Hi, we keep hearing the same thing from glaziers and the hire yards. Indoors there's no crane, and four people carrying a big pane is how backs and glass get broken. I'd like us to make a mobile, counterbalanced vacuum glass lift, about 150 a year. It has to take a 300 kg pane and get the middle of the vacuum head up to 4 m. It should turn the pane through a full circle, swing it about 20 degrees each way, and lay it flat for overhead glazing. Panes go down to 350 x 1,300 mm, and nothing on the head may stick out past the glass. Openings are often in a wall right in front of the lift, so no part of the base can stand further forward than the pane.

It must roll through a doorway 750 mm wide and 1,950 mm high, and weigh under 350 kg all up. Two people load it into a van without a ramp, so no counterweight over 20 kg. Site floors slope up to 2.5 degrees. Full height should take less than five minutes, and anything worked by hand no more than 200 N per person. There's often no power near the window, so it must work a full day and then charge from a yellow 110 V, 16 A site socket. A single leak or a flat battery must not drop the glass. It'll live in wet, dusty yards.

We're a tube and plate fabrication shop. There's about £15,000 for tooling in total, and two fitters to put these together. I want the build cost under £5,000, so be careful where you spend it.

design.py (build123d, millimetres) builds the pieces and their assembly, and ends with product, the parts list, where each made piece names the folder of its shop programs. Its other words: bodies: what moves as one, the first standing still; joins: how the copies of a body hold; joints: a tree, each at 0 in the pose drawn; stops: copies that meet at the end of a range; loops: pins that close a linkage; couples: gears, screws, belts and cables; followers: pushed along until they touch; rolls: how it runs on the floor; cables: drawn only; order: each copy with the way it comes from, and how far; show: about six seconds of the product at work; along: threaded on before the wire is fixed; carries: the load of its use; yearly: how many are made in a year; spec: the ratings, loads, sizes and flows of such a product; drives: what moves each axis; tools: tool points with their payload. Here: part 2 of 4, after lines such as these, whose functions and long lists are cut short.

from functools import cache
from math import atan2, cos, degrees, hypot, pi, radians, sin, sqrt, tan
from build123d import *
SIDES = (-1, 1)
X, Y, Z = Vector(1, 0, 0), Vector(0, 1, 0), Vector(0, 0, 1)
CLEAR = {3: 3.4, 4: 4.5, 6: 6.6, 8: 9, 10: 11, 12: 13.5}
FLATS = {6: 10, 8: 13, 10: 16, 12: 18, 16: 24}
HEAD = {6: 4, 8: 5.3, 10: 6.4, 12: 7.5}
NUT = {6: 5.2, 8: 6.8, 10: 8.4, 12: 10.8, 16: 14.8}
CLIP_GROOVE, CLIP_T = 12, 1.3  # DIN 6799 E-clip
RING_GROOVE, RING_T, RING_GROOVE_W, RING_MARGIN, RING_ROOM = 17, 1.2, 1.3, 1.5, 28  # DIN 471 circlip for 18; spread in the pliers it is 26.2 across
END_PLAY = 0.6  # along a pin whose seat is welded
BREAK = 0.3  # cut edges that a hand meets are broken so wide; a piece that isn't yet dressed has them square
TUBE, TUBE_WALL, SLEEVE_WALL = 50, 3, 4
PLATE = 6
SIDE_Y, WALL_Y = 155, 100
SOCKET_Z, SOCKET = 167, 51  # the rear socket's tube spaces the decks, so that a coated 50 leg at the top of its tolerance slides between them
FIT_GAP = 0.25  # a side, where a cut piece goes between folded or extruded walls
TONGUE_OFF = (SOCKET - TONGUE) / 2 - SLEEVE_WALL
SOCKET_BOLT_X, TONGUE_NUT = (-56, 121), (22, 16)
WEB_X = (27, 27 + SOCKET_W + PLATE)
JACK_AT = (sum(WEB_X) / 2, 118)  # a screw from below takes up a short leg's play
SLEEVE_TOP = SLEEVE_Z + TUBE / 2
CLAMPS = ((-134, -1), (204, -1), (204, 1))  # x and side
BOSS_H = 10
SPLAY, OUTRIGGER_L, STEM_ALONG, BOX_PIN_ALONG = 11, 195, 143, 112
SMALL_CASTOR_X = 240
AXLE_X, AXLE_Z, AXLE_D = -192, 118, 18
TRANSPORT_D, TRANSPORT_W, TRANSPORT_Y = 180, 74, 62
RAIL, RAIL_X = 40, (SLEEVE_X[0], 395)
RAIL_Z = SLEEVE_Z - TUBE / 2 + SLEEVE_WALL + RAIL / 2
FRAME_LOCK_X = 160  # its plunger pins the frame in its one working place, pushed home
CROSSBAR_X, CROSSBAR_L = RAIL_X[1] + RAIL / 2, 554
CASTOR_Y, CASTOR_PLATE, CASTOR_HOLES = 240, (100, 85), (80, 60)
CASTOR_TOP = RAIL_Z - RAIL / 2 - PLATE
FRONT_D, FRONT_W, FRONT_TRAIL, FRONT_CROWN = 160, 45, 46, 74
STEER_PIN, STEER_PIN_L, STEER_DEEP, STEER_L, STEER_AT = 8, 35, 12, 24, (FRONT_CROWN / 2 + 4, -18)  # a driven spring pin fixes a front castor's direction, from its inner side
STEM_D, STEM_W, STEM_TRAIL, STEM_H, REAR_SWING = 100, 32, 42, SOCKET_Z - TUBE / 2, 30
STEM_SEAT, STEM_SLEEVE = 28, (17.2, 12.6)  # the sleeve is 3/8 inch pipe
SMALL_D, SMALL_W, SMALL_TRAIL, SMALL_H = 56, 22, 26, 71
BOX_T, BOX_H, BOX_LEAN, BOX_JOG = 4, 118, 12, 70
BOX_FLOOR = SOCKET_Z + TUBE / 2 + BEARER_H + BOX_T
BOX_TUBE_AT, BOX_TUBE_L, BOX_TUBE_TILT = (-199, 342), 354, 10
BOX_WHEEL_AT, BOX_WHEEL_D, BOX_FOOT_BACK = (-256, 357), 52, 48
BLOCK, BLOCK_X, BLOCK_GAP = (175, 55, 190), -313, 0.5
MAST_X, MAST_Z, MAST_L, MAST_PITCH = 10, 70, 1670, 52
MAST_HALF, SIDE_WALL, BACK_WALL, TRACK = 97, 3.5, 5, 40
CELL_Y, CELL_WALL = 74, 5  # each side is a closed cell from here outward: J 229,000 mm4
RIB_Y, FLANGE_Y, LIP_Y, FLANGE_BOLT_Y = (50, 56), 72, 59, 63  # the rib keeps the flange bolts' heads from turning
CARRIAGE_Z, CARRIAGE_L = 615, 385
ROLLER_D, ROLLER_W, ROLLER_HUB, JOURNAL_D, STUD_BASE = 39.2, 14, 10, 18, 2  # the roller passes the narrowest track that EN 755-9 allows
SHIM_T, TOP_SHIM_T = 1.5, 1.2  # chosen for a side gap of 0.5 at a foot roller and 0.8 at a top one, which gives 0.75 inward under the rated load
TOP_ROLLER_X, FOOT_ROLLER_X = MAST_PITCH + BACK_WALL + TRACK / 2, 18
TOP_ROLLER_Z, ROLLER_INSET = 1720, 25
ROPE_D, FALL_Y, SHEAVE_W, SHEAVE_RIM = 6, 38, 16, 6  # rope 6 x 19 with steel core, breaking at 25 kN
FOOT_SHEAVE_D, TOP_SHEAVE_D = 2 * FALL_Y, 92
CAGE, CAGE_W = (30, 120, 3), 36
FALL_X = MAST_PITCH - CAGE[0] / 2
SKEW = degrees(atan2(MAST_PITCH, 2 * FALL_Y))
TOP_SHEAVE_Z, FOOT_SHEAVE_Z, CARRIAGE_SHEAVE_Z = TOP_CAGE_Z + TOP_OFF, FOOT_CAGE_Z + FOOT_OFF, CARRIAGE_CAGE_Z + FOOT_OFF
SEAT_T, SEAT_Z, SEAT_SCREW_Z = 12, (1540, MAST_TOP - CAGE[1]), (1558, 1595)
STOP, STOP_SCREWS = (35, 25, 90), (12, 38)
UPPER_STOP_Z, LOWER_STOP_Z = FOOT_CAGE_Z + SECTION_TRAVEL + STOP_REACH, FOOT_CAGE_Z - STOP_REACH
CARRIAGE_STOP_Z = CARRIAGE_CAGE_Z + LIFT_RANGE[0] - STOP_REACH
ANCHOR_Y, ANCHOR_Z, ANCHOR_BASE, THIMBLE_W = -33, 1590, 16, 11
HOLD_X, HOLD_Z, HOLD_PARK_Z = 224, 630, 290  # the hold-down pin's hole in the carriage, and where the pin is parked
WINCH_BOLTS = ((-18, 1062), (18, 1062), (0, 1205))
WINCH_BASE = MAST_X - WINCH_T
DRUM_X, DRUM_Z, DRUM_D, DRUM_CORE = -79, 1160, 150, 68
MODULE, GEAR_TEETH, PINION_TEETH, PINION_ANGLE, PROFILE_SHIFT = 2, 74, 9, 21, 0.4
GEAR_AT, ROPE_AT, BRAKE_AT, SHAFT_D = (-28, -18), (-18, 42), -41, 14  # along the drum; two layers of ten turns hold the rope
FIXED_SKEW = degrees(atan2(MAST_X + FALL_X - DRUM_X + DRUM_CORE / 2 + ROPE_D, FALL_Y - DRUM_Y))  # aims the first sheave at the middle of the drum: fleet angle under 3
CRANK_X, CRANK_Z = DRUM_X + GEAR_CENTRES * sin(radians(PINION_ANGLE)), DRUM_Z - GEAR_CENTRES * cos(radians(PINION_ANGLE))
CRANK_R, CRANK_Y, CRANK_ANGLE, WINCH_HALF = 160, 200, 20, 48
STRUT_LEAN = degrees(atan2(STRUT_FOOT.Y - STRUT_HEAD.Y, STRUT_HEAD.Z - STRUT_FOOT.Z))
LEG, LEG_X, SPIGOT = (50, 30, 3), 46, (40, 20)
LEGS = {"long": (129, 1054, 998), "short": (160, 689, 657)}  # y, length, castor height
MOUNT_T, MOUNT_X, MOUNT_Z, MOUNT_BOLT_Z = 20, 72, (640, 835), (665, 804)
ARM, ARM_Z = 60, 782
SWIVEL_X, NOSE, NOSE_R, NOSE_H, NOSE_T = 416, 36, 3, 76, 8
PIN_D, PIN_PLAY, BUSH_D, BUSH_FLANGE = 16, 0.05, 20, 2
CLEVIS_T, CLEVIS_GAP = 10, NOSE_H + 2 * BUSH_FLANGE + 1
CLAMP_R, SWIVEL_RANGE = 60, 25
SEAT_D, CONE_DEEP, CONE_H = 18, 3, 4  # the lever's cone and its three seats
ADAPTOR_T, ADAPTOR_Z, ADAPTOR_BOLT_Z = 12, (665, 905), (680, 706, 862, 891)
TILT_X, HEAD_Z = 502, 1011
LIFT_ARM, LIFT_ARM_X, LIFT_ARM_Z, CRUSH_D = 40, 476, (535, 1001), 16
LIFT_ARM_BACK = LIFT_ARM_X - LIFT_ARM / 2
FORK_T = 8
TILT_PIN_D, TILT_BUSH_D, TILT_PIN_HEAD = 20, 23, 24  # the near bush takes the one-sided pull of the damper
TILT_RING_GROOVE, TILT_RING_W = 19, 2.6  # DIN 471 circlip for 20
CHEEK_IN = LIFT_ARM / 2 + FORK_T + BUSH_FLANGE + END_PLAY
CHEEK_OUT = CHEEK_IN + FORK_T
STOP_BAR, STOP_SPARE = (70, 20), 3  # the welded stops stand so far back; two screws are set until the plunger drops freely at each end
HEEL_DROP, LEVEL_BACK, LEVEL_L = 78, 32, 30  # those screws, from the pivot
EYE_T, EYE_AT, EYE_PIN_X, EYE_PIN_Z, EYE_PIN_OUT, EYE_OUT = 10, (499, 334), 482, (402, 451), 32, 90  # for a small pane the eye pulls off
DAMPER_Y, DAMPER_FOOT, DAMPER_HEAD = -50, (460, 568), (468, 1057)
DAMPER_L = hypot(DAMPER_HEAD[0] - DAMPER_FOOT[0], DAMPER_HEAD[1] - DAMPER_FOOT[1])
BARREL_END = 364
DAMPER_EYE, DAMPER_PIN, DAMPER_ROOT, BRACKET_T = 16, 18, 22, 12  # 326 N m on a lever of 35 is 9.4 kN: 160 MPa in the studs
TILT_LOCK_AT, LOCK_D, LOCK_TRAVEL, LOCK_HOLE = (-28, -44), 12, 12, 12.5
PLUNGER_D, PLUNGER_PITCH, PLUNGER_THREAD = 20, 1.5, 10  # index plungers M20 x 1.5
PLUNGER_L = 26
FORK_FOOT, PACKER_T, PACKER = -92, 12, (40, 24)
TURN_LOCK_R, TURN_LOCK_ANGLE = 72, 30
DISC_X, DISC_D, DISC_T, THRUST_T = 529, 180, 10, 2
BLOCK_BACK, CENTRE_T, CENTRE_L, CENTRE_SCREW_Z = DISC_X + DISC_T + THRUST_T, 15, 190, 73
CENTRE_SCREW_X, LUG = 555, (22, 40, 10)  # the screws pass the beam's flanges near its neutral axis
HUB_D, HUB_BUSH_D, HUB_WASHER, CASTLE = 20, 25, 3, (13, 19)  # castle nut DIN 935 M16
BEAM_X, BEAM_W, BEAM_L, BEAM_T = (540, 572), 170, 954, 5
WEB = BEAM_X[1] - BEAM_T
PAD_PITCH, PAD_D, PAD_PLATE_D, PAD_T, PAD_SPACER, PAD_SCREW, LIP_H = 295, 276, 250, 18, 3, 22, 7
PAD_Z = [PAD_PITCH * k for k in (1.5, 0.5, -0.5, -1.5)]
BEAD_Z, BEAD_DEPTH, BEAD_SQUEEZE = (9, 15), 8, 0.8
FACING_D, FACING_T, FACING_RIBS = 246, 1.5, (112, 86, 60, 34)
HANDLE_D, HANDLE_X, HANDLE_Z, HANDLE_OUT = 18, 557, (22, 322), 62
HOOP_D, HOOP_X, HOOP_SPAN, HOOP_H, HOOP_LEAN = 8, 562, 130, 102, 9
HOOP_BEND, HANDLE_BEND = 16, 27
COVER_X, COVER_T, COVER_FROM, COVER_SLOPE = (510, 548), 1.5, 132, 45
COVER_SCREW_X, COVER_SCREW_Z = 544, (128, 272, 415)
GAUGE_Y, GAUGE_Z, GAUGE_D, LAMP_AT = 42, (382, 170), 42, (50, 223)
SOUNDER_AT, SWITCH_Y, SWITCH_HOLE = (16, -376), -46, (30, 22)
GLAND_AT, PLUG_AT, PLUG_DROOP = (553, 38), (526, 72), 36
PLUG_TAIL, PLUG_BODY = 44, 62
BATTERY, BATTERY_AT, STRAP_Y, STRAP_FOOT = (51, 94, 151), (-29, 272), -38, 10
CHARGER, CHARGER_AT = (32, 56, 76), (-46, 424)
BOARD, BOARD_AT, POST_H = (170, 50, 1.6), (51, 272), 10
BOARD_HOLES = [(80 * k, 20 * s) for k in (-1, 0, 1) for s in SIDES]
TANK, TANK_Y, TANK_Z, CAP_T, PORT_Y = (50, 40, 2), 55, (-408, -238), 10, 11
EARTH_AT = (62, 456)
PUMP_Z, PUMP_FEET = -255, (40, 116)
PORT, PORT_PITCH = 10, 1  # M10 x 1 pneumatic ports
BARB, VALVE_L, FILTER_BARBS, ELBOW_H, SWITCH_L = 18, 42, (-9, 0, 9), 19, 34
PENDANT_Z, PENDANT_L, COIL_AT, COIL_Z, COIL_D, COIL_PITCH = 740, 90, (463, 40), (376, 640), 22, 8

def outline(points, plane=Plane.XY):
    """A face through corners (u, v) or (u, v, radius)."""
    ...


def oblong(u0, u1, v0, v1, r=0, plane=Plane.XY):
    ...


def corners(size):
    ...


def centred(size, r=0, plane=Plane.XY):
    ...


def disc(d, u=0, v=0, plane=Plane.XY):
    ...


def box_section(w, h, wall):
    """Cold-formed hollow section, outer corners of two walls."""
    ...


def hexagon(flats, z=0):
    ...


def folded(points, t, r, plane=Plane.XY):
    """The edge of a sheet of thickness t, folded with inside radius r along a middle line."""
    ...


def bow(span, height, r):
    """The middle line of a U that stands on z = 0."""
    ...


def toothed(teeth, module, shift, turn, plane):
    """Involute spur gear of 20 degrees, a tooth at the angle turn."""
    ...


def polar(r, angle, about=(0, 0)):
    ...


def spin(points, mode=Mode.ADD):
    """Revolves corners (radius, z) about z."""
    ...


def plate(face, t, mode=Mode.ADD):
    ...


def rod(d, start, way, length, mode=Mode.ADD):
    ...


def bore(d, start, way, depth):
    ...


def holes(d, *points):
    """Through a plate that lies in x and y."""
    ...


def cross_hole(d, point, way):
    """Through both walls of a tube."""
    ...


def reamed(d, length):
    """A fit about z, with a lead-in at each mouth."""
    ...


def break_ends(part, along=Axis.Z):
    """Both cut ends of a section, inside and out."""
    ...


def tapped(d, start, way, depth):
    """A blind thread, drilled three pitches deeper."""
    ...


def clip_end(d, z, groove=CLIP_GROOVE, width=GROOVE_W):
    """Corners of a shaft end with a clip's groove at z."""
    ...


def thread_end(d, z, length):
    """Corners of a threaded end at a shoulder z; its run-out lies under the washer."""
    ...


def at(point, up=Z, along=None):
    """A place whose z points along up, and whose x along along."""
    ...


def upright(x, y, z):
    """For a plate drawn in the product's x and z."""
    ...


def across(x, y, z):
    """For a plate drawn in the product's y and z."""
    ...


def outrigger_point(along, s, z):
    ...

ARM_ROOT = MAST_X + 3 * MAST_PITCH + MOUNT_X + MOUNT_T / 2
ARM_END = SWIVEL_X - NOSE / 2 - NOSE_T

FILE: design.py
@cache
def make_arm_tube():
    with BuildPart() as part:
        extrude(box_section(ARM, ARM, 5), ARM_END - ARM_ROOT)
        bore(CLEAR[10], (0, ARM / 2, SWIVEL_X - CLAMP_R - ARM_ROOT), -Y, 10)
    return part.part


@cache
def make_nose_plate():
    with BuildPart() as part:
        plate(centred((ARM + 12, NOSE_H - 4), 6), NOSE_T)
    return part.part


@cache
def make_swivel_boss():
    with BuildPart() as part:
        plate(centred((NOSE, NOSE), NOSE_R), NOSE_H)
        reamed(BUSH_D, NOSE_H)
    return part.part


SWIVEL_SEATS = [polar(CLAMP_R, 180 + k * SWIVEL_RANGE) for k in (-1, 0, 1)]


def clevis_front():
    root = LIFT_ARM_BACK - ADAPTOR_T - SWIVEL_X
    return [(root, -28), (root, 28)]


@cache
def make_sector_plate():
    """The upper clevis plate. The lever's cone locks it in a seat, straight ahead or at either end, and clamps it in between."""
    with BuildPart() as part:
        plate(outline([*clevis_front(), (-20, 28, 20), (-62, 46, 10), (-80, 20, 30), (-80, -20, 30), (-62, -46, 10), (-20, -28, 20)]), CLEVIS_T)
        reamed(PIN_D, CLEVIS_T)
        with BuildSketch():
            with BuildLine(mode=Mode.PRIVATE) as path:
                CenterArc((0, 0), CLAMP_R, 180 - SWIVEL_RANGE, 2 * SWIVEL_RANGE)
            SlotArc(path.wire(), 10.4)
        extrude(amount=CLEVIS_T, both=True, mode=Mode.SUBTRACT)
        with Locations(*[(*point, CLEVIS_T / 2) for point in SWIVEL_SEATS]):
            CounterSinkHole(5, SEAT_D / 2, CLEVIS_T, counter_sink_angle=90)
    return part.part


@cache
def make_swivel_cone():
    r, bore_r = SEAT_D / 2, 5.15
    with BuildPart() as part:
        spin([(bore_r, -CONE_DEEP), (r - CONE_DEEP, -CONE_DEEP), (r + 1, 1), (r + 1, CONE_H), (bore_r, CONE_H)])
    return part.part


@cache
def make_clevis_plate():
    with BuildPart() as part:
        plate(outline([*clevis_front(), (-20, 20, 16), (-20, -20, 16)]), CLEVIS_T)
        reamed(PIN_D, CLEVIS_T)
    return part.part


@cache
def make_adaptor_plate():
    with BuildPart() as part:
        plate(oblong(-30, 30, ADAPTOR_Z[0] - ARM_Z, ADAPTOR_Z[1] - ARM_Z, 8), ADAPTOR_T)
        holes(CLEAR[10], *[(0, z - ARM_Z) for z in ADAPTOR_BOLT_Z])
    return part.part


SWIVEL_GRIP, PIN_R = CLEVIS_GAP + 2 * CLEVIS_T, (PIN_D - PIN_PLAY) / 2


@cache
def make_swivel_pin():
    with BuildPart() as part:
        spin([(0, -22), (7, -22), (10, -19), (10, 0), (PIN_R, 0), (PIN_R, SWIVEL_GRIP - 0.7), (PIN_R - 0.5, SWIVEL_GRIP - 0.2), *thread_end(12, SWIVEL_GRIP - 0.2, 20)])
    return part.part


# ---------------------------------------------------------------- lifting arm, tilt and rotation

@cache
def make_lifting_arm():
    with BuildPart() as part:
        extrude(box_section(LIFT_ARM, LIFT_ARM, TUBE_WALL), LIFT_ARM_Z[1] - LIFT_ARM_Z[0])
        for z in ADAPTOR_BOLT_Z:
            cross_hole(CRUSH_D, (0, 0, z - LIFT_ARM_Z[0]), X)
        bore(CLEAR[10], (LIFT_ARM / 2, 0, HEAD_Z - HEEL_DROP - LIFT_ARM_Z[0]), -X, TUBE_WALL)  # for the heel screw's tip
    return part.part


@cache
def make_crush_sleeve():
    """Welded through the lifting arm, it takes the pull of an adaptor bolt."""
    with BuildPart() as part:
        plate(disc(CRUSH_D), LIFT_ARM)
        holes(CLEAR[10], (0, 0))
    return part.part


@cache
def make_fork_plate():
    """Its heel backs up the heel screw, on which the disc rests with the pads upright."""
    heel, back = DISC_X - TILT_X - STOP_SPARE, LIFT_ARM_BACK - TILT_X
    with BuildPart() as part:
        plate(outline([(back + 1, FORK_FOOT), (heel, FORK_FOOT, 3), (heel, -62, 3), (18, -35, 10), (18, 22, 17), (back + 1, 22, 22)]), FORK_T)
        reamed(TILT_BUSH_D, FORK_T)
        holes(12, (8, -78))
    return part.part


PACKER_AT = (LIFT_ARM_BACK - TILT_X + 1 + PACKER[0] / 2, FORK_FOOT + PACKER[1] / 2)


@cache
def make_lock_packer():
    """Stands the lock plate off the fork, so that the lock cheek passes between them."""
    with BuildPart() as part:
        plate(centred(PACKER, 3), PACKER_T)
    return part.part


@cache
def make_lock_plate():
    """Carries the tilt plunger."""
    (u, v), (back, front) = TILT_LOCK_AT, (PACKER_AT[0] + s * PACKER[0] / 2 for s in SIDES)
    with BuildPart() as part:
        plate(outline([(back, FORK_FOOT, 3), (front, FORK_FOOT, 3), (u + 17, v + 17, 14), (back, v + 17, 14)]), PLUNGER_THREAD)
        holes(PLUNGER_D, TILT_LOCK_AT)
    return part.part


@cache
def make_eye_cheek():
    tongue = LIFT_ARM / 2 - TUBE_WALL - 0.2
    with BuildPart() as part:
        plate(outline([(-tongue, 40), (-tongue, 0), (-20, 0), (-9, -143, 10), (38, -143, 10), (39, -105, 10), (20, 0), (tongue, 0), (tongue, 40)]), PLATE)
        holes(8.5, *[(EYE_PIN_X - LIFT_ARM_X, z - LIFT_ARM_Z[0]) for z in EYE_PIN_Z])
        holes(8, (27, -127))
    return part.part


@cache
def make_lifting_eye():
    with BuildPart() as part:
        plate(outline([(-32, -32, 30), (41, -32, 29), (12, 45, 20), (2, 132, 8), (-32, 132, 8)]), EYE_T)
        plate(outline([(-24, -24, 22), (29, -24, 19), (4, 38, 12), (-24, 38, 12)]), EYE_T, Mode.SUBTRACT)
        holes(8.5, *[(EYE_PIN_X - EYE_AT[0], z - EYE_AT[1]) for z in EYE_PIN_Z])
    return part.part


@cache
def make_damper_bracket():
    """Welded along both corners of the lifting arm, it spreads the foot stud's moment; its tail is cut back to pass the crossbar at full swivel."""
    with BuildPart() as part:
        plate(outline([(-19, 44, 8), (26, 44, 3), (26, -20, 20), (20, -78, 3), (-2, -78, 3), (-2, -42, 10), (-19, -20, 20)]), BRACKET_T)
        holes(DAMPER_ROOT + 0.2, (0, 0))
    return part.part


def damper_stud(root_y):
    """It goes through its plate and is welded from behind."""
    shoulder = -DAMPER_Y - DAMPER_EYE / 2 - END_PLAY - root_y
    spin([(0, 0), (DAMPER_ROOT / 2, 0), (DAMPER_ROOT / 2, shoulder), (DAMPER_PIN / 2 - 0.05, shoulder), *clip_end(DAMPER_PIN - 0.1, shoulder + DAMPER_EYE + 2 * END_PLAY)])


@cache
def make_damper_foot_stud():
    with BuildPart() as part:
        damper_stud(LIFT_ARM / 2)
    return part.part


@cache
def make_damper_head_stud():
    with BuildPart() as part:
        damper_stud(CHEEK_IN)
    return part.part


@cache
def make_tilt_cheek():
    root = DISC_X - TILT_X
    with BuildPart() as part:
        plate(outline([(root, -29), (-17, -29, 12), (-22, -12, 6), (-48, -6, 10), (-53, 68, 14), (root, 50)]), FORK_T)
        reamed(TILT_PIN_D, FORK_T)
        holes(DAMPER_ROOT + 0.2, (DAMPER_HEAD[0] - TILT_X, DAMPER_HEAD[1] - HEAD_Z))
    return part.part


@cache
def make_lock_cheek():
    """The far cheek."""
    root, (u, v) = DISC_X - TILT_X, TILT_LOCK_AT
    with BuildPart() as part:
        plate(outline([(root, -29), (-7, -33, 10), (-23, -63, 12), (-57, -36, 20), (-57, 44, 12), (-42, 62, 8), (root, 50)]), FORK_T)
        reamed(TILT_PIN_D, FORK_T)
        holes(LOCK_HOLE, (u, v), (v, -u))
    return part.part


@cache
def make_tilt_stop():
    """Ties the cheeks together; its screw meets the lifting arm at 90 degrees."""
    with BuildPart() as part:
        plate(centred(STOP_BAR), 2 * CHEEK_IN)
        cross_hole(12, (TILT_X - LEVEL_BACK - DISC_X + STOP_BAR[0] / 2, 0, 0), Y)
    return part.part


@cache
def make_tilt_pin():
    d, head = TILT_PIN_D - PIN_PLAY, TILT_PIN_HEAD / 2
    with BuildPart() as part:
        spin([(0, -3), (head - 1, -3), (head, -2), (head, 0), (d / 2, 0), *clip_end(d, 2 * CHEEK_OUT + END_PLAY, TILT_RING_GROOVE, RING_GROOVE_W)])
    return part.part


@cache
def make_slewing_disc():
    with BuildPart() as part:
        plate(disc(DISC_D), DISC_T)
        holes(HUB_D + 0.2, (0, 0))
        holes(PLUNGER_D, polar(TURN_LOCK_R, TURN_LOCK_ANGLE))
    return part.part


HUB_L = DISC_T + THRUST_T + CENTRE_T + BUSH_FLANGE + 0.1
HUB_PIN_D, HUB_PIN_L, HUB_PIN_AT = 4, 24, HUB_L + HUB_WASHER + CASTLE[0] + 2.5


@cache
def make_hub_axle():
    """Its shoulder stops short of the washer, so that the castle nut sets the end play; a pin through both then locks it."""
    r, shoulder = (HUB_D - PIN_PLAY) / 2, HUB_L - 1
    with BuildPart() as part:
        spin([(0, -4), (13, -4), (13, 0), (r, 0), (r, shoulder - 0.3), (r - 0.3, shoulder), *thread_end(16, shoulder, 26)])
        cross_hole(HUB_PIN_D, (0, 0, HUB_PIN_AT), X)
    return part.part


@cache
def make_thrust_washer():
    with BuildPart() as part:
        plate(disc(120), THRUST_T)
        holes(HUB_D + 0.5, (0, 0))
    return part.part


LUG_Y = BEAM_W / 2 - BEAM_T - FIT_GAP - LUG[2]


@cache
def make_centre_lug():
    """Reaches forward from the centre block along the beam's flange."""
    with BuildPart() as part:
        plate(oblong(0, LUG[0], -LUG[1] / 2, LUG[1] / 2, 1), LUG[2])
        holes(8, (CENTRE_SCREW_X - BLOCK_BACK, 0))
    return part.part


@cache
def make_centre_block():
    with BuildPart() as part:
        plate(centred((2 * LUG_Y, CENTRE_L)), CENTRE_T)
        plate(centred((2 * LUG_Y + 8, 2 * CENTRE_SCREW_Z - LUG[1] - 10), 3), CENTRE_T)  # wall beside the index holes
        for y, z in corners((2 * LUG_Y, 2 * CENTRE_SCREW_Z)):
            plate(centred((20, 15), 4).moved(Pos(y, z)), CENTRE_T, Mode.SUBTRACT)  # room for the lug's tap
        reamed(HUB_BUSH_D, CENTRE_T)
        holes(LOCK_D + 0.5, *[polar(TURN_LOCK_R, TURN_LOCK_ANGLE + 90 * k) for k in range(4)])
    return part.part


# ---------------------------------------------------------------- vacuum head
# Beam and covers: x across the product, y up from the rotation axis, z toward the pads.

STRAP_SCREWS = [(STRAP_Y, BATTERY_AT[1] + s * (BATTERY[2] / 2 + STRAP_FOOT)) for s in SIDES]
CHARGER_SCREWS = [(CHARGER_AT[0] - 18 * s, CHARGER_AT[1] + s * (CHARGER[2] / 2 + 5)) for s in SIDES]
PUMP_SCREWS = [(y, PUMP_Z + z) for y, z in corners(PUMP_FEET)]
BOARD_POSTS = [(BOARD_AT[0] + y, BOARD_AT[1] + z) for z, y in BOARD_HOLES]
TANK_SCREWS = [(s * TANK_Y, z) for s in SIDES for z in (TANK_Z[0] - CAP_T / 2, TANK_Z[1] + CAP_T / 2)]
PAD_SCREWS = [(0, z + s * PAD_SCREW) for z in PAD_Z for s in SIDES]


@cache
def make_beam(dressed=True):
    half, depth = BEAM_W / 2 - BEAM_T / 2, BEAM_X[0] - WEB
    with BuildPart() as part:
        plate(folded([(-half, depth), (-half, BEAM_T / 2), (half, BEAM_T / 2), (half, depth)], BEAM_T, BEAM_T, Plane.XZ), BEAM_L)
        if dressed:
            break_ends(part, Axis.Y)
        holes(40, (0, 0))
        holes(13, *[(0, z) for z in PAD_Z])
        holes(CLEAR[8], *PAD_SCREWS)
        holes(CLEAR[4], *TANK_SCREWS)
        holes(4, *STRAP_SCREWS, *CHARGER_SCREWS, *PUMP_SCREWS, EARTH_AT)
        holes(3, *BOARD_POSTS)
        flange_holes = [(CLEAR[8], CENTRE_SCREW_X, CENTRE_SCREW_Z), (12, 555, BEAM_L / 2 - 20)]
        flange_holes += [(CLEAR[6], HANDLE_X, z) for z in HANDLE_Z] + [(4, COVER_SCREW_X, z) for z in COVER_SCREW_Z]
        for s, end in corners((2, 2)):
            for d, x, z in flange_holes:
                bore(d, (s * BEAM_W / 2, end * z, x - WEB), -s * X, BEAM_T + 0.01)
    return part.part


@cache
def make_beam_cap():
    half = BEAM_W / 2 - BEAM_T
    with BuildPart() as part:
        plate(outline([(BEAM_X[0] - WEB, -half), (0, -half, BEAM_T), (0, half, BEAM_T), (BEAM_X[0] - WEB, half)]), BEAM_T)
        holes(12, (GLAND_AT[0] - WEB, GLAND_AT[1]))  # gland, M12 x 1.5
    return part.part


@cache
def make_guard_hoop():
    with BuildPart() as part:
        sweep(disc(HOOP_D, -HOOP_SPAN / 2), bow(HOOP_SPAN, HOOP_H, HOOP_BEND))
    return part.part


HANDLE_SPAN, HANDLE_TAP = HANDLE_Z[1] - HANDLE_Z[0], 14


@cache
def make_side_handle():
    with BuildPart() as part:
        sweep(disc(HANDLE_D, -HANDLE_SPAN / 2), bow(HANDLE_SPAN, HANDLE_OUT, HANDLE_BEND))
        for s in SIDES:
            tapped(6, (s * HANDLE_SPAN / 2, 0, 0), Z, HANDLE_TAP)
    return part.part


COVER_DEEP = COVER_X[1] - COVER_X[0]
COVER_RISE = BEAM_X[0] - 0.5 - COVER_X[0]
SLOPE_RUN = 1 / tan(radians(COVER_SLOPE))


def cover(dressed):
    """A tray folded from one blank, its inner end sloping toward the hub; z = 0 is its back."""
    t, half, top = COVER_T, BEAM_W / 2 + COVER_T / 2, BEAM_L / 2 - COVER_T / 2
    start, end = COVER_FROM + 2, top - 2.25
    extrude(folded([(-half, COVER_DEEP), (-half, t / 2), (half, t / 2), (half, COVER_DEEP)], t, t, Plane.XZ.offset(-start)), end - start, dir=Y)
    with BuildPart(mode=Mode.PRIVATE) as ends:
        plate(folded([(COVER_FROM - (COVER_RISE - 1 - t / 2) * SLOPE_RUN, COVER_RISE - 1), (COVER_FROM, t / 2), (top, t / 2), (top, COVER_RISE)], t, t, Plane.YZ), 2 * half - 4.5)
        if dressed:
            chamfer(ends.faces().filter_by(GeomType.PLANE).sort_by(SortBy.AREA)[:4].edges(), BREAK)
    add(ends.part)
    for s in SIDES:
        wing = [(start, 4.5), (COVER_FROM - 4.5 * SLOPE_RUN, 4.5), (COVER_FROM - COVER_RISE * SLOPE_RUN, COVER_RISE), (COVER_FROM - COVER_RISE * SLOPE_RUN, COVER_DEEP), (start, COVER_DEEP)]
        plate(outline(wing, Plane.YZ.offset(s * half)), t)
        plate(oblong(end, top + t / 2, 4.5, COVER_DEEP, 0, Plane.YZ.offset(s * half)), t)
        for z in COVER_SCREW_Z:
            bore(CLEAR[4], (s * (half + t), z, COVER_SCREW_X - COVER_X[0]), -s * X, 2 * t)


def break_sides(tray):
    """The outer cut edges of a cover's two sides, above their bends."""
    faces = tray.faces().sort_by(Axis.X)
    chamfer([e for f in (faces[0], faces[-1]) for e in f.outer_wire().edges() if e.center().Z > 4 * COVER_T], BREAK)


@cache
def make_upper_cover(dressed=True):
    with BuildPart() as part:
        cover(dressed)
        if dressed:
            break_sides(part)
        for d, y, z in [(GAUGE_D, GAUGE_Y, z) for z in GAUGE_Z] + [(8, *LAMP_AT)]:
            bore(d, (y, z, 0), Z, COVER_T)
    return part.part


def switch_seat():
    """The middle of the lower cover's slope, on its outer face."""
    rise, out = COVER_RISE / 2 + 1, Vector(0, -sin(radians(COVER_SLOPE)), -cos(radians(COVER_SLOPE)))
    return Plane(Vector(-SWITCH_Y, COVER_FROM - (rise - COVER_T / 2) * SLOPE_RUN, rise) + out * COVER_T / 2, x_dir=X, z_dir=out)


@cache
def make_lower_cover(dressed=True):
    with BuildPart() as part:
        cover(dressed)
        if dressed:
            break_sides(part)
        bore(30, (-SOUNDER_AT[0], -SOUNDER_AT[1], 0), Z, COVER_T)
        plate(centred(SWITCH_HOLE, 0, switch_seat()), 4, Mode.SUBTRACT)
    return part.part


@cache
def make_pad_spacer():
    with BuildPart() as part:
        plate(disc(72), PAD_SPACER)
        holes(13, (0, 0))
        holes(CLEAR[8], *[(0, s * PAD_SCREW) for s in SIDES])
    return part.part


@cache
def make_pad_plate():
    r = PAD_PLATE_D / 2
    with BuildPart() as part:
        spin([(0, 0), (r - 4, 0), (r, 4), (r, BEAD_Z[0]), (r - BEAD_DEPTH, BEAD_Z[0]), (r - BEAD_DEPTH, BEAD_Z[1]), (r, BEAD_Z[1]), (r, PAD_T - 1), (r - 1, PAD_T), (0, PAD_T)])
        bore(PORT, (0, 0, 0), Z, PAD_T)
        for s in SIDES:
            tapped(8, (0, s * PAD_SCREW, 0), Z, 10)
    return part.part


def lip_corners():
    r, tip = PAD_PLATE_D / 2, PAD_T + LIP_H
    collar, low = 0.98 * r, BEAD_Z[0] - BEAD_SQUEEZE
    return [(collar - 5, low), (r + 3, low), (r + 5, PAD_T - 3), (PAD_D / 2, tip - 1.5), (PAD_D / 2 - 1, tip), (collar + 2, PAD_T + 1), (collar, PAD_T - 1), (collar, BEAD_Z[1]), (collar - 5, BEAD_Z[1])]


@cache
def make_pad_lip():
    """Moulded 2 % under size and stretched over the plate, its bead squeezed 12 % in the groove."""
    with BuildPart() as part:
        spin(lip_corners())
    return part.part


@cache
def make_pad_facing():
    """Its ribs bear the pane by friction."""
    ribs = [corner for r in FACING_RIBS for corner in ((r + 5, FACING_T), (r + 4, 2 * FACING_T), (r - 4, 2 * FACING_T), (r - 5, FACING_T))]
    with BuildPart() as part:
        spin([(PORT, 0), (FACING_D / 2, 0), (FACING_D / 2, FACING_T), *ribs, (PORT, FACING_T)])
        for size in ((FACING_D, 6), (6, FACING_D)):
            extrude(centred(size, 0, Plane.XY.offset(FACING_T)), FACING_T, dir=Z, mode=Mode.SUBTRACT)
    return part.part


@cache
def make_reserve_tube():
    with BuildPart() as part:
        extrude(box_section(*TANK), TANK_Z[1] - TANK_Z[0])
    return part.part


@cache
def make_reserve_cap():
    with BuildPart() as part:
        plate(centred(TANK, 4), CAP_T)
        holes(PORT, (0, PORT_Y))
        tapped(4, (TANK[0] / 2, 0, 0), -X, 9)
    return part.part


@cache
def make_battery_strap():
    t, half = COVER_T, BATTERY[2] / 2 + COVER_T / 2 + 0.5
    foot, top = BATTERY[2] / 2 + STRAP_FOOT + 6, BATTERY[0] + t / 2
    with BuildPart() as part:
        plate(folded([(-foot, t / 2), (-half, t / 2), (-half, top), (half, top), (half, t / 2), (foot, t / 2)], t, t, Plane.XZ), 25)
        side = BATTERY_AT[0] + BATTERY[1] / 2 - STRAP_Y + t / 2 + 0.3
        plate(folded([(0, top), (side, top), (side, top - 18)], t, t, Plane.YZ), 25)  # keeps the battery off the board
        holes(CLEAR[4], *[(s * (BATTERY[2] / 2 + STRAP_FOOT), 0) for s in SIDES])
    return part.part


@cache
def make_relay_board():
    with BuildPart() as part:
        extrude(centred(BOARD, 2), BOARD[2])
        holes(3.2, *BOARD_HOLES)
    return part.part


# ---------------------------------------------------------------- standard parts

def hex_body(d, z0, z1):
    flats = FLATS[d]
    extrude(hexagon(flats, z0), z1 - z0)
    spin([(flats / 2, z1), (flats, z1), (flats, z1 - 0.4 * flats)], Mode.SUBTRACT)


def shank(d, length):
    spin([(0, 0), (0, -length), (d / 2 - 0.15 * min(d, 4), -length), (d / 2, 0.15 * min(d, 4) - length), (d / 2, 0)])


@cache
def make_hex_bolt(d, length):
    with BuildPart() as part:
        hex_body(d, 0, HEAD[d])
        shank(d, length)
    return part.part


@cache
def make_button_screw(d, length):
    r, h = {3: 2.85, 4: 3.8, 6: 5.25, 8: 7, 10: 8.75}[d], 0.55 * d
    with BuildPart() as part:
        spin([(0, 0), (r, 0), (r, 0.15 * h), (0.9 * r, 0.4 * h), (0.4 * r, h), (0, h)])
        extrude(hexagon(0.6 * d, h), -0.6 * h, mode=Mode.SUBTRACT)
        shank(d, length)
    return part.part

@cache
def make_lock_nut(d):
    r, h = 0.47 * FLATS[d], NUT[d]
    with BuildPart() as part:
        hex_body(d, 0, h)
        spin([(0, h), (r, h), (0.85 * r, h + 0.3 * d), (0, h + 0.3 * d)])
        holes(d, (0, 0))
    return part.part


@cache
def make_thin_nut(d):
    with BuildPart() as part:
        hex_body(d, 0, d / 2)
        holes(d, (0, 0))
    return part.part


@cache
def make_set_screw(d, length):
    with BuildPart() as part:
        shank(d, length)
        extrude(hexagon(d / 2), -0.6 * d, mode=Mode.SUBTRACT)
    return part.part


@cache
def make_castle_nut():
    with BuildPart() as part:
        hex_body(16, 0, CASTLE[0])
        rod(22, (0, 0, 0), Z, CASTLE[1])
        holes(16, (0, 0))
        for angle in (0, 60, 120):
            extrude(centred((30, 4.5), 0, Plane.XY.offset(CASTLE[0])).rotate(Axis.Z, angle), CASTLE[1], dir=Z, mode=Mode.SUBTRACT)
    return part.part


@cache
def make_washer(inner, outer, t):
    with BuildPart() as part:
        spin([(inner / 2, 0), (outer / 2, 0), (outer / 2, t), (inner / 2, t)])
    return part.part


@cache
def make_bearing_ring(inner, outer, width):
    with BuildPart() as part:
        spin([(inner / 2, 0, 1), (outer / 2, 0, 1), (outer / 2, width, 1), (inner / 2, width, 1)])
    return part.part


@cache
def make_clip():
    with BuildPart() as part:
        spin([(CLIP_GROOVE / 2, 0), (11.5, 0), (11.5, CLIP_T), (CLIP_GROOVE / 2, CLIP_T)])
        extrude(oblong(0, 12, -5.1, 5.1), CLIP_T, mode=Mode.SUBTRACT)
    return part.part


@cache
def make_circlip(groove=RING_GROOVE, widest=2.4):
    """DIN 471, as it sits in its groove."""
    r = groove / 2
    with BuildPart() as part:
        extrude(disc(groove + 2 * (widest - 0.5), -0.5), RING_T)
        extrude(oblong(0, r + 3.4, -4.6, 4.6, 1.8), RING_T)
        holes(groove, (0, 0))
        holes(2, *[(r + 1.5, s * 2.7) for s in SIDES])
        extrude(oblong(0, groove, -0.8, 0.8), RING_T, mode=Mode.SUBTRACT)
    return part.part


@cache
def make_bush(inner, outer, length):
    """Bronze, flanged; z = 0 is under the flange."""
    with BuildPart() as part:
        spin([(inner / 2, -length), (outer / 2 - 0.3, -length), (outer / 2, 0.5 - length), (outer / 2, 0), (outer / 2 + 4, 0), (outer / 2 + 4, BUSH_FLANGE), (inner / 2, BUSH_FLANGE)])
    return part.part


@cache
def make_linchpin():
    with BuildPart() as part:
        rod(4.5, (-24, 0, 0), X, 40)
        rod(5, (-26, -6, 0), Y, 12)
    return part.part


@cache
def make_linchpin_ring():
    """Snapped shut over the post."""
    with BuildPart() as part:
        with Locations(Pos(-9.7, 0, 3.7)):
            Torus(17, 1.2)
    return part.part


@cache
def make_lock_pin(grip):
    """Ball lock pin; z = 0 is under its button head."""
    with BuildPart() as part:
        shank(8, grip + 4)
        spin([(0, 0), (7, 0), (7, 7, 1), (3, 7), (3, 10), (0, 10)])
    return part.part


@cache
def make_clamp_lever(stud):
    """M10 adjustable lever; z = 0 is under its hub."""
    with BuildPart() as part:
        spin([(0, -stud), (4.4, -stud), (5, 0.6 - stud), (5, 0), (9, 0), (9, 8), (7, 10), (7, 38, 3), (0, 38)])
        plate(outline([(0, 26), (22, 32), (40, 29, 5), (42, 41, 5), (22, 38), (0, 36)], Plane.XZ), 9)
    return part.part


@cache
def make_web_screw():
    """Enters a short leg's hole and keeps it in its socket."""
    with BuildPart() as part:
        shank(10, 25)
        rod(13, (0, 0, 0), Z, 15)
        hex_body(10, 15, 15 + HEAD[10])
    return part.part


@cache
def make_hand_nut():
    with BuildPart() as part:
        spin([(6, 0), (10, 0), (10, 24), (7, 26), (7, 45, 2), (0, 45), (0, 20), (6, 20)])
        rod(6, (0, -20, 32), Y, 40)
    return part.part


@cache
def make_plunger_body():
    """Spring index plunger M20 x 1.5; z = 0 is under its hexagon."""
    with BuildPart() as part:
        extrude(hexagon(22), 8)
        rod(PLUNGER_D, (0, 0, -PLUNGER_THREAD), Z, PLUNGER_THREAD + PLUNGER_L)
        bore(LOCK_D + 0.05, (0, 0, -PLUNGER_THREAD), Z, PLUNGER_THREAD + PLUNGER_L - 4)
        bore(8.1, (0, 0, 0), Z, PLUNGER_L)
    return part.part


@cache
def make_plunger_pin():
    tip, collar = -PLUNGER_THREAD - LOCK_TRAVEL + 0.5, PLUNGER_L - 4 - LOCK_TRAVEL
    with BuildPart() as part:
        spin([(0, tip), (LOCK_D / 2 - 1, tip), (LOCK_D / 2, tip + 1), (LOCK_D / 2, collar), (4, collar), (4, PLUNGER_L), (8, PLUNGER_L), (8, PLUNGER_L + 6), (13, PLUNGER_L + 10), (13, PLUNGER_L + 16, 3), (0, PLUNGER_L + 16)])
    return part.part


# ---------------------------------------------------------------- bought wheels and castors
# A castor's origin is on its swivel axis, on the face that it is bolted to; its wheel trails toward +x.

@cache
def make_tyre(d, width, thick):
    with BuildPart() as part:
        spin([(d / 2 - thick, -width / 2), (d / 2, -width / 2, 0.6 * thick), (d / 2, width / 2, 0.6 * thick), (d / 2 - thick, width / 2)])
    return part.part


@cache
def make_hub(d, width, axle, ribs=0):
    """A dished wheel centre of diameter d."""
    r, half, nave = d / 2, width / 2, axle / 2 + 0.1 * d
    side = [(axle / 2 + 0.05, half), (nave, half), (nave + 1, 0.6 * half), (0.84 * r, 0.6 * half), (0.87 * r, half), (r, half)]
    with BuildPart() as part:
        spin([(u, -v) for u, v in side] + side[::-1])
        for k in range(ribs):
            plate(oblong(nave - 1, 0.9 * r, -1, 1).rotate(Axis.Z, 360 * k / ribs), 0.85 * width)
    return part.part


def fork(crown_d, top, trail, drop, width, axle, t):
    """Crown, two pressed legs and the wheel's axle."""
    r, under = crown_d / 2, top - 0.16 * crown_d
    spin([(0, top), (r - 3, top), (r, top - 3), (r, under), (0, under)])
    half = width / 2 + 0.3
    reach = sqrt(r * r - half * half) - 1
    for s in SIDES:
        leg_line = [(-reach, under + 1), (reach, under + 1), (trail + 1.3 * axle, 0.2 * axle - drop, 0.5 * axle), (trail + 0.6 * axle, -drop - 1.4 * axle, axle), (trail - 1.2 * axle, -drop - 0.7 * axle), (-0.6 * reach, -0.45 * drop + 0.55 * under)]
        plate(outline(leg_line, Plane.XZ.offset(s * (half + t / 2))), t)
        extrude(hexagon(1.4 * axle).moved(at((trail, s * (half + t), -drop), s * Y)), 0.4 * axle)
    rod(axle, (trail, -half, -drop), Y, 2 * half)


steer_lock = at((0, *STEER_AT), Y)


@cache
def make_front_castor_top():
    """With the housing of its direction pin."""
    y, z = STEER_AT
    with BuildPart() as part:
        extrude(centred(CASTOR_PLATE, 8), -4)
        rod(62, (0, 0, -4), -Z, 8)
        extrude(oblong(-10, 10, 0, y + STEER_L, 0, Plane.XY.offset(-1)), 10, dir=-Z)
        extrude(oblong(-10, 10, z - 8, -1, 3, Plane.XZ.offset(-y)), STEER_L, dir=Y)
        bore(STEER_PIN, (0, y, z), Y, STEER_L)
        holes(CLEAR[8], *corners(CASTOR_HOLES))
    return part.part


@cache
def make_front_castor_fork():
    drop = CASTOR_TOP - FRONT_D / 2
    with BuildPart() as part:
        fork(FRONT_CROWN, -12.05, FRONT_TRAIL, drop, FRONT_W, 12, 4)
        for way in (X, Y, -X, -Y):
            bore(STEER_PIN + 0.1, way * FRONT_CROWN / 2 + Z * STEER_AT[1], -way, STEER_DEEP)
        with BuildSketch(Plane.XZ.offset(FRONT_W / 2 + 4.3)):  # the brake's slotted slide
            add(outline([(24, -32, 4), (52, -32, 6), (55, -70, 20), (62, 4 - drop), (30, 4 - drop), (30, -60, 10)]))
            with Locations((FRONT_TRAIL - 6, -50)):
                SlotOverall(26, 5, rotation=90, mode=Mode.SUBTRACT)
        extrude(amount=2)
        pedal = [(-48, 26), (-46, 32), (0, 16), (56, 4), (56, -4), (10, -2), (0, -14, 8), (-14, 4)]  # side brake
        plate(outline(pedal, Plane.XZ.offset(FRONT_W / 2 + 7)).moved(Pos(FRONT_TRAIL, 0, -drop)), 5)
        rod(14, (FRONT_TRAIL, -FRONT_W / 2 - 9.5, -drop), -Y, 2)
    return part.part


@cache
def make_stem_castor_top():
    with BuildPart() as part:
        spin([(0, TUBE + 16), (5.4, TUBE + 16), (6, TUBE + 15.4), (6, 0), (21, 0), (21, 6 - STEM_SEAT), (27, 4 - STEM_SEAT), (27, -STEM_SEAT), (0, -STEM_SEAT)])
    return part.part


@cache
def make_stem_castor_fork():
    with BuildPart() as part:
        fork(62, -STEM_SEAT - 0.05, STEM_TRAIL, STEM_H - STEM_D / 2, STEM_W, 10, 3)
    return part.part


@cache
def make_small_castor_top():
    with BuildPart() as part:
        spin([(0, 15), (4.4, 15), (5, 14.4), (5, 0), (17, 0), (17, -4), (0, -4)])
    return part.part


@cache
def make_small_castor_fork():
    with BuildPart() as part:
        fork(42, -4.05, SMALL_TRAIL, SMALL_H - SMALL_D / 2, SMALL_W, 7, 2)
        plate(outline([(-15, -6), (-36, -7, 3), (-36, -22, 3), (-26, -15), (-15, -15)], Plane.XZ), 20)  # brake pedal
    return part.part


@cache
def make_ribbed_tyre():
    r = TRANSPORT_D / 2
    with BuildPart() as part:
        add(make_tyre(TRANSPORT_D, TRANSPORT_W - 4, 16))
        for k in range(24):
            extrude(centred((5, 50), 0, Plane.XY.offset(r - 3)).rotate(Axis.Z, 25).rotate(Axis.X, 90).rotate(Axis.Z, 15 * k), 6, mode=Mode.SUBTRACT)
    return part.part


# ---------------------------------------------------------------- bought winch
# Drawn in the product's x and z, with z along the drum toward the crank.

CRANK_AT = (CRANK_X - DRUM_X, CRANK_Z - DRUM_Z)


@cache
def make_winch_frame():
    base = WINCH_BASE - DRUM_X
    with BuildPart() as part:
        for s in SIDES:
            plate(outline([(base, -130), (base, 16), (-19, 16, 8), (-19, -130, 12)], Plane.XY.offset(s * (WINCH_HALF + 2))), 4)
        plate(oblong(base - 4, base, -130, 58), 2 * WINCH_HALF)
        rod(12, (0, 0, -WINCH_HALF), Z, 2 * WINCH_HALF)
        for u, v in ((-33, -35), (29, -35)):  # tie rod and pawl pivot
            rod(9, (CRANK_AT[0] + u, CRANK_AT[1] + v, -WINCH_HALF), Z, 2 * WINCH_HALF)
            for s in SIDES:
                rod(13, (CRANK_AT[0] + u, CRANK_AT[1] + v, s * (WINCH_HALF + 4)), s * Z, 3)
        plate(outline([(23, -37), (33, -41, 3), (36, -33, 3), (20, -18), (18, -22)], Plane((*CRANK_AT, BRAKE_AT + 4))), 4)  # pawl
        for d, point in ((SHAFT_D + 0.1, CRANK_AT), (5, (-7, -38)), (6, (69, -98))):
            bore(d, (*point, -60), Z, 120)
        for y, z in WINCH_BOLTS:
            bore(CLEAR[10], (base, z - DRUM_Z, -y), -X, 4)
    return part.part


@cache
def make_winch_drum():
    """Its gear is the far flange; the rope's clamp is screwed through the near one."""
    r, core, end, inside = DRUM_D / 2, DRUM_CORE / 2, WINCH_HALF - 0.2, ROPE_AT[1]
    face = inside + 3
    with BuildPart() as part:
        spin([(6.05, -end), (11, -end), (11, GEAR_AT[1]), (core, GEAR_AT[1]), (core, inside), (r, inside), (r, face), (r - 10, face), (r - 12, face + 2), (r - 20, face + 2), (r - 22, face),
              (11, face), (11, end), (6.05, end)])
        extrude(toothed(GEAR_TEETH, MODULE, -PROFILE_SHIFT, PINION_ANGLE - 90, Plane.XY.offset(GEAR_AT[0])), GEAR_AT[1] - GEAR_AT[0], dir=Z)
        bore(12.1, (0, 0, -end), Z, 2 * end)
        for angle in (143, 153):
            bore(4, (*polar(core + 3, angle), inside), Z, 3)
    return part.part


@cache
def make_winch_crank():
    """Pinion shaft, brake flanges and crank."""
    with BuildPart() as part:
        rod(SHAFT_D, (0, 0, -WINCH_HALF - 7), Z, CRANK_Y + WINCH_HALF + 13)
        extrude(toothed(PINION_TEETH, MODULE, PROFILE_SHIFT, PINION_ANGLE + 90 + 180 / PINION_TEETH, Plane.XY.offset(GEAR_AT[0] - 1)), 12, dir=Z)
        for d, z, length in ((22, -WINCH_HALF - 8, 3.8), (42, BRAKE_AT - 6.8, 6.8), (42, BRAKE_AT + 8, 4), (18, WINCH_HALF + 5, CRANK_Y - WINCH_HALF - 5), (24, CRANK_Y - 14, 14)):
            rod(d, (0, 0, z), Z, length)
        extrude(oblong(-11, 11, -13, CRANK_R + 11, 10, Plane.XY.offset(CRANK_Y)).rotate(Axis.Z, CRANK_ANGLE), 6)
        rod(27, (0, 0, CRANK_Y + 6), Z, 2)
        extrude(hexagon(17, CRANK_Y + 8), 8)
        rod(10, (0, 0, CRANK_Y + 16), Z, 2)
        rod(11, (*polar(CRANK_R, 90 + CRANK_ANGLE), CRANK_Y + 6), Z, 96)
        rod(15, (*polar(CRANK_R, 90 + CRANK_ANGLE), CRANK_Y + 101.5), Z, 3)
    return part.part


@cache
def make_winch_ratchet():
    """Ratchet wheel between its two friction discs; the pawl holds it."""
    with BuildPart() as part:
        rod(42, (0, 0, BRAKE_AT), Z, 8)
        extrude(outline([polar(r, 20 * k + a) for k in range(18) for r, a in ((23, 0), (26.5, 18))], Plane.XY.offset(BRAKE_AT + 2)), 4, dir=Z)
        bore(SHAFT_D + 0.1, (0, 0, BRAKE_AT), Z, 8)
    return part.part


@cache
def make_winch_grip():
    with BuildPart() as part:
        spin([(5.5, 0), (13, 0), (11, 12), (13, 50), (12, 94, 3), (5.5, 94)])
    return part.part


@cache
def make_rope_eye():
    """Solid thimble with its swaged ferrule."""
    with BuildPart() as part:
        extrude(disc(30), THIMBLE_W)
        rod(2 * ROPE_D, (0, -13, THIMBLE_W / 2), -Y, 52)
        holes(JOURNAL_D + 2, (0, 0))
    return part.part


# ---------------------------------------------------------------- bought damper
# z runs from its lower eye to its upper one, y along the eyes.

def damper_eye(z, way):
    plate(outline([(-15, z - way * 15, 7), (15, z - way * 15, 7), (15, z + way * 34), (-15, z + way * 34)], Plane.XZ), DAMPER_EYE)
    cross_hole(DAMPER_PIN, (0, 0, z), Y)


@cache
def make_damper_barrel():
    with BuildPart() as part:
        spin([(0, 18), (15.5, 18), (15.5, 145), (16.5, 146), (16.5, 153), (15.5, 154), (15.5, BARREL_END - 2), (13, BARREL_END), (6.05, BARREL_END), (6.05, 150), (0, 150)])
        damper_eye(0, 1)
        for z in (168, 322):  # banjos, bypass pipe and throttle
            rod(19, (0, -10, z), -Y, 20)
        rod(8, (0, -23, 168), Z, 154)
        for z in (185, 225, 278, 298):
            extrude(hexagon(13, z).moved(Pos(0, -23)), 12)
    return part.part


@cache
def make_damper_rod():
    with BuildPart() as part:
        rod(12, (0, 0, 250), Z, DAMPER_L - 270)
        damper_eye(DAMPER_L, -1)
    return part.part


# ---------------------------------------------------------------- bought vacuum and electrical parts

@cache
def make_battery():
    with BuildPart() as part:
        extrude(centred((BATTERY[2], BATTERY[1]), 3), BATTERY[0])
        fillet(part.edges().group_by(Axis.Z)[-1], 2)
        for z in (12, 33):
            extrude(oblong(-68, -58, 0, BATTERY[1] / 2 + 5, 0, Plane.XY.offset(z)), 6)
    return part.part


@cache
def make_charger():
    with BuildPart() as part:
        extrude(centred(CHARGER[1:], 3), CHARGER[0])
        extrude(centred((CHARGER[1], CHARGER[2] + 20), 3), 2)
        holes(CLEAR[4], *[(CHARGER_AT[0] - y, z - CHARGER_AT[1]) for y, z in CHARGER_SCREWS])
    return part.part


@cache
def make_pump():
    """Motor, crankcase, diaphragm head with its four screws, and two inlet barbs."""
    with BuildPart() as part:
        extrude(centred((PUMP_FEET[0] + 12, PUMP_FEET[1] + 12), 4), 3)
        rod(42, (0, 52, 23), -Y, 58)
        extrude(centred((48, 46), 6).moved(Pos(0, -28)), 34)
        extrude(centred((52, 50), 9, Plane.XY.offset(34)).moved(Pos(0, -28)), 13)
        for u, v in corners((38, 36)):
            rod(6, (u, v - 28, 47), Z, 2)
        for s in SIDES:
            rod(5, (s * 9, -52, 40), -Y, 12)
        holes(CLEAR[4], *corners(PUMP_FEET))
    return part.part


def port_stub(length=7):
    rod(PORT, (0, 0, 0), -Z, length)


@cache
def make_check_valve():
    with BuildPart() as part:
        port_stub()
        extrude(hexagon(14), 22)
        rod(5, (0, 0, 15), X, BARB)
        bore(3, (0, 0, -7), Z, 23.5)
        bore(3, (0, 0, 15), X, BARB)
    return part.part


@cache
def make_vacuum_switch():
    with BuildPart() as part:
        port_stub()
        extrude(hexagon(14), 5)
        rod(20, (0, 0, 5), Z, SWITCH_L - 17)
        extrude(centred((26, 12), 1, Plane.XY.offset(SWITCH_L - 12)), 12)
    return part.part


@cache
def make_release_valve():
    with BuildPart() as part:
        port_stub()
        extrude(centred((22, 20), 2), VALVE_L)
        for z in (11, 31):  # apply and release coils
            rod(19, (-10, 0, z), -X, 17)
        bore(PORT, (0, 0, VALVE_L), -Z, 9)
        bore(3, (0, 0, -7), Z, VALVE_L)
    return part.part


@cache
def make_filter():
    """Its stub goes into the valve; the barbs, for two pads and the gauge, open ahead of the element."""
    with BuildPart() as part:
        port_stub()
        extrude(centred((26, 18), 1), 22)
        rod(16, (-8, 0, 11), -X, 18)
        for x in FILTER_BARBS:
            rod(5, (x, 0, 22), Z, 10)
            bore(3, (x, 0, 16), Z, 16)
        extrude(centred((23, 5), 0, Plane.XY.offset(13)), 4, mode=Mode.SUBTRACT)
        bore(7, (0, 0, -7), Z, 21)
    return part.part


def elbow(height):
    stub = BEAM_T + PAD_SPACER + 8
    port_stub(stub)
    extrude(hexagon(14), height)
    rod(5, (0, 0, 7), X, BARB)
    bore(3, (0, 0, -stub), Z, stub + 8.5)
    bore(3, (0, 0, 7), X, BARB)


@cache
def make_pad_elbow():
    with BuildPart() as part:
        elbow(12)
    return part.part


@cache
def make_switch_elbow():
    """Its second port takes a vacuum switch, which so reads the pad itself."""
    with BuildPart() as part:
        elbow(ELBOW_H)
        bore(PORT, (0, 0, ELBOW_H), -Z, 8)
        bore(3, (0, 0, 0), Z, ELBOW_H)
    return part.part


@cache
def make_board_post():
    with BuildPart() as part:
        extrude(hexagon(5.5), POST_H)
        rod(3, (0, 0, 0), -Z, 4.5)
        bore(3, (0, 0, POST_H), -Z, 6)
    return part.part


def snap_neck(r):
    """Corners of a neck through the cover, with a barb behind it."""
    return [(r, 0), (r, -COVER_T), (r + 0.5, -COVER_T), (r, -7)]


@cache
def make_earth_tag():
    with BuildPart() as part:
        extrude(oblong(-4, 12, -4, 4, 3), 1)
        holes(4.3, (0, 0))
    return part.part


@cache
def make_gauge():
    with BuildPart() as part:
        spin([(0, 1.5), (20, 1.5), (21, 3), (24, 3), (25, 0), *snap_neck(GAUGE_D / 2), (GAUGE_D / 2, -22), (2.5, -22), (2.5, -30), (0, -30)])
    return part.part


@cache
def make_lamp():
    with BuildPart() as part:
        spin([(0, 4), (5.5, 4, 3), (5.5, 0), *snap_neck(4), (4, -18), (0, -18)])
    return part.part


@cache
def make_sounder():
    with BuildPart() as part:
        spin([(0, 1), (6, 1), (7, 2.5), (17, 2.5), (18, 0), *snap_neck(15), (15, -16), (0, -16)])
    return part.part


@cache
def make_main_switch():
    with BuildPart() as part:
        extrude(centred((SWITCH_HOLE[0] + 4, SWITCH_HOLE[1] + 4), 2), 2)
        extrude(centred(SWITCH_HOLE), -16)
        for s in SIDES:  # snap arms
            edge = s * SWITCH_HOLE[0] / 2
            plate(outline([(edge, -COVER_T), (edge + s * 0.6, -COVER_T), (edge, -7)], Plane.XZ), 8)
    return part.part


@cache
def make_switch_key():
    with BuildPart() as part:
        extrude(centred((12, 20), 1), 3)
    return part.part


@cache
def make_pendant():
    """The middle button applies, and release takes both outer ones; a magnet in its back parks it."""
    with BuildPart() as part:
        extrude(centred((32, PENDANT_L), 6), 26)
        for k in (-1, 0, 1):
            rod(14, (0, k * 28, 26), Z, 3)
        rod(11, (0, PENDANT_L / 2, 15), Y, 12)
    return part.part


@cache
def make_gland():
    with BuildPart() as part:
        extrude(hexagon(15), 3.5)
        spin([(0, -8), (6, -8), (6, 5.5), (8.4, 5.5), (8.4, 17), (6, 22), (0, 22)])
        bore(6, (0, 0, -8), Z, 30)
    return part.part


PLUG_WAY = Vector(-cos(radians(PLUG_DROOP)), 0, -sin(radians(PLUG_DROOP)))


@cache
def make_plug_body():
    """IEC 60309 plug; z runs from its cable nut to its pins."""
    with BuildPart() as part:
        spin([(0, -7), (15, -7, 4), (16, 14), (14, 16), (17, 38), (21.5, 38), (21.5, PLUG_BODY), (0, PLUG_BODY)])
    return part.part


@cache
def make_plug_shroud():
    with BuildPart() as part:
        spin([(0, 0), (22.5, 0), (22.5, 5), (20, 6), (19.5, 36), (17, 36), (17, 6), (0, 6)])
        for k in range(3):
            rod(5, (*polar(9, 120 * k), 6), Z, 27)
    return part.part


# ---------------------------------------------------------------- where the copies stand

SECTION_X = [MAST_X + k * MAST_PITCH for k in range(4)]  # fixed, middle, top, carriage
splay, lean, box_lean = radians(SPLAY), radians(STRUT_LEAN), radians(BOX_LEAN)

front_castors = [Pos(CROSSBAR_X, s * CASTOR_Y, CASTOR_TOP) for s in SIDES]
castor_tops = [place * Rot(0, 0, 90 + 90 * s) for place, s in zip(front_castors, SIDES)]
rear_castors = [Pos(outrigger_point(STEM_ALONG, s, STEM_H)) * Rot(0, 0, -REAR_SWING) for s in SIDES]
small_castors = [Pos(SMALL_CASTOR_X, s * SIDE_Y, SOCKET_Z - SOCKET / 2 - PLATE - BOSS_H) * Rot(0, 0, 180) for s in SIDES]
leg_castors = [at((LEG_X + LEG[0] / 2, s * y, SLEEVE_TOP + z), -X, -Z) for y, _, z in LEGS.values() for s in SIDES]
front_wheel = upright(FRONT_TRAIL, 0, FRONT_D / 2 - CASTOR_TOP)
stem_wheel = upright(STEM_TRAIL, 0, STEM_D / 2 - STEM_H)
small_wheel = upright(SMALL_TRAIL, 0, SMALL_D / 2 - SMALL_H)
castor_bolts = [place * Pos(x, y) for place in front_castors for x, y in corners(CASTOR_HOLES)]
transport_wheels = [upright(AXLE_X, s * TRANSPORT_Y, AXLE_Z) for s in SIDES]
socket_bolts = [at((x, s * (SIDE_Y + width / 2), z), s * Y) for x, width, z in zip(SOCKET_BOLT_X, (SOCKET, TUBE), (SOCKET_Z + TONGUE_OFF, SOCKET_Z)) for s in SIDES]
jack_screws = [at((JACK_AT[0], s * JACK_AT[1], SOCKET_Z - SOCKET / 2 - PLATE), -Z) for s in SIDES]
heel_screw = across(LIFT_ARM_BACK + LIFT_ARM, 0, HEAD_Z - HEEL_DROP)
level_screw = Pos(TILT_X - LEVEL_BACK, 0, HEAD_Z + TILT_X - LIFT_ARM_BACK)
frame_lock = at((FRAME_LOCK_X, SIDE_Y + TUBE / 2 + PLUNGER_THREAD, RAIL_Z), Y)
hold_down = at((HOLD_X, WALL_Y + PLATE, HOLD_PARK_Z), Y)
web_screws = [at((WEB_X[0] - PLATE / 2, s * SIDE_Y, SOCKET_Z), -X) for s in SIDES]
bosses = [Pos(x, s * SIDE_Y, SLEEVE_TOP) for x, s in CLAMPS] + [Pos(SWIVEL_X - CLAMP_R, 0, ARM_Z + ARM / 2)]
bosses += [place * at((0, 0, BOSS_H), -Z) for place in small_castors] + web_screws + jack_screws + [heel_screw]
frame_levers = [Pos(x, s * SIDE_Y, RAIL_Z + RAIL / 2 + 20) * Rot(0, 0, 0 if x < 0 else 90) for x, s in CLAMPS]
box_pins = [Pos(outrigger_point(BOX_PIN_ALONG, s, SOCKET_Z + TUBE / 2)) for s in SIDES]

box_back_way = Vector(cos(box_lean), 0, sin(box_lean))
box_wheels = [at((BOX_WHEEL_AT[0], s * BOX_TUBE_L / 2, BOX_WHEEL_AT[1]), s * Y) for s in SIDES]
blocks = [Pos(BLOCK_X, k * (BLOCK[1] + BLOCK_GAP), BOX_FLOOR) for k in range(-2, 3)]
blocks += [Pos(BLOCK_X - (BLOCK[0] + BLOCK[1]) / 2 - BLOCK_GAP, s * (BLOCK[0] + BLOCK_GAP) / 2, BOX_FLOOR) * Rot(0, 0, 90) for s in SIDES]

studs = [at((x + TOP_ROLLER_X, s * (CELL_Y - TOP_SHIM_T), TOP_ROLLER_Z), -s * Y) for x in SECTION_X[:3] for s in SIDES]
foot_rollers = ((1, MAST_Z + ROLLER_INSET), (2, MAST_Z + ROLLER_INSET), (3, CARRIAGE_Z + ROLLER_INSET), (3, CARRIAGE_Z + CARRIAGE_L - ROLLER_INSET))
studs += [at((SECTION_X[k] + FOOT_ROLLER_X, s * (RIB_Y[1] + SHIM_T), z), s * Y) for k, z in foot_rollers for s in SIDES]
spacers = [at((x + TOP_ROLLER_X, s * (CELL_Y + CELL_WALL), TOP_ROLLER_Z), s * Y) for x in SECTION_X[:3] for s in SIDES]
spacers += [at((SECTION_X[3] + MOUNT_X, s * (CELL_Y + CELL_WALL), z), s * Y) for z in MOUNT_BOLT_Z for s in SIDES]
anchor = at((SECTION_X[2] + BACK_WALL + SEAT_T, ANCHOR_Y, ANCHOR_Z), X)


def top_sheave(x, skew):
    """Its z is the axle and its x the way that the rope crosses it; the front fall drops at FALL_X, FALL_Y."""
    way = Vector(sin(radians(skew)), cos(radians(skew)), 0)
    return at(Vector(x + FALL_X, FALL_Y, TOP_SHEAVE_Z) - way * TOP_SHEAVE_D / 2, way.cross(Z), way)


sheaves = [top_sheave(x, skew) for x, skew in zip(SECTION_X, (FIXED_SKEW, SKEW, SKEW))]
sheaves += [across(x - CAGE[0] / 2, 0, z) for x, z in zip(SECTION_X[1:], (FOOT_SHEAVE_Z, FOOT_SHEAVE_Z, CARRIAGE_SHEAVE_Z))]
stop_blocks = [at((x + BACK_WALL + STOP[0] / 2, 0, z), e * Z) for x, low in zip(SECTION_X, (LOWER_STOP_Z, LOWER_STOP_Z, CARRIAGE_STOP_Z)) for z, e in ((low, -1), (UPPER_STOP_Z, 1))]
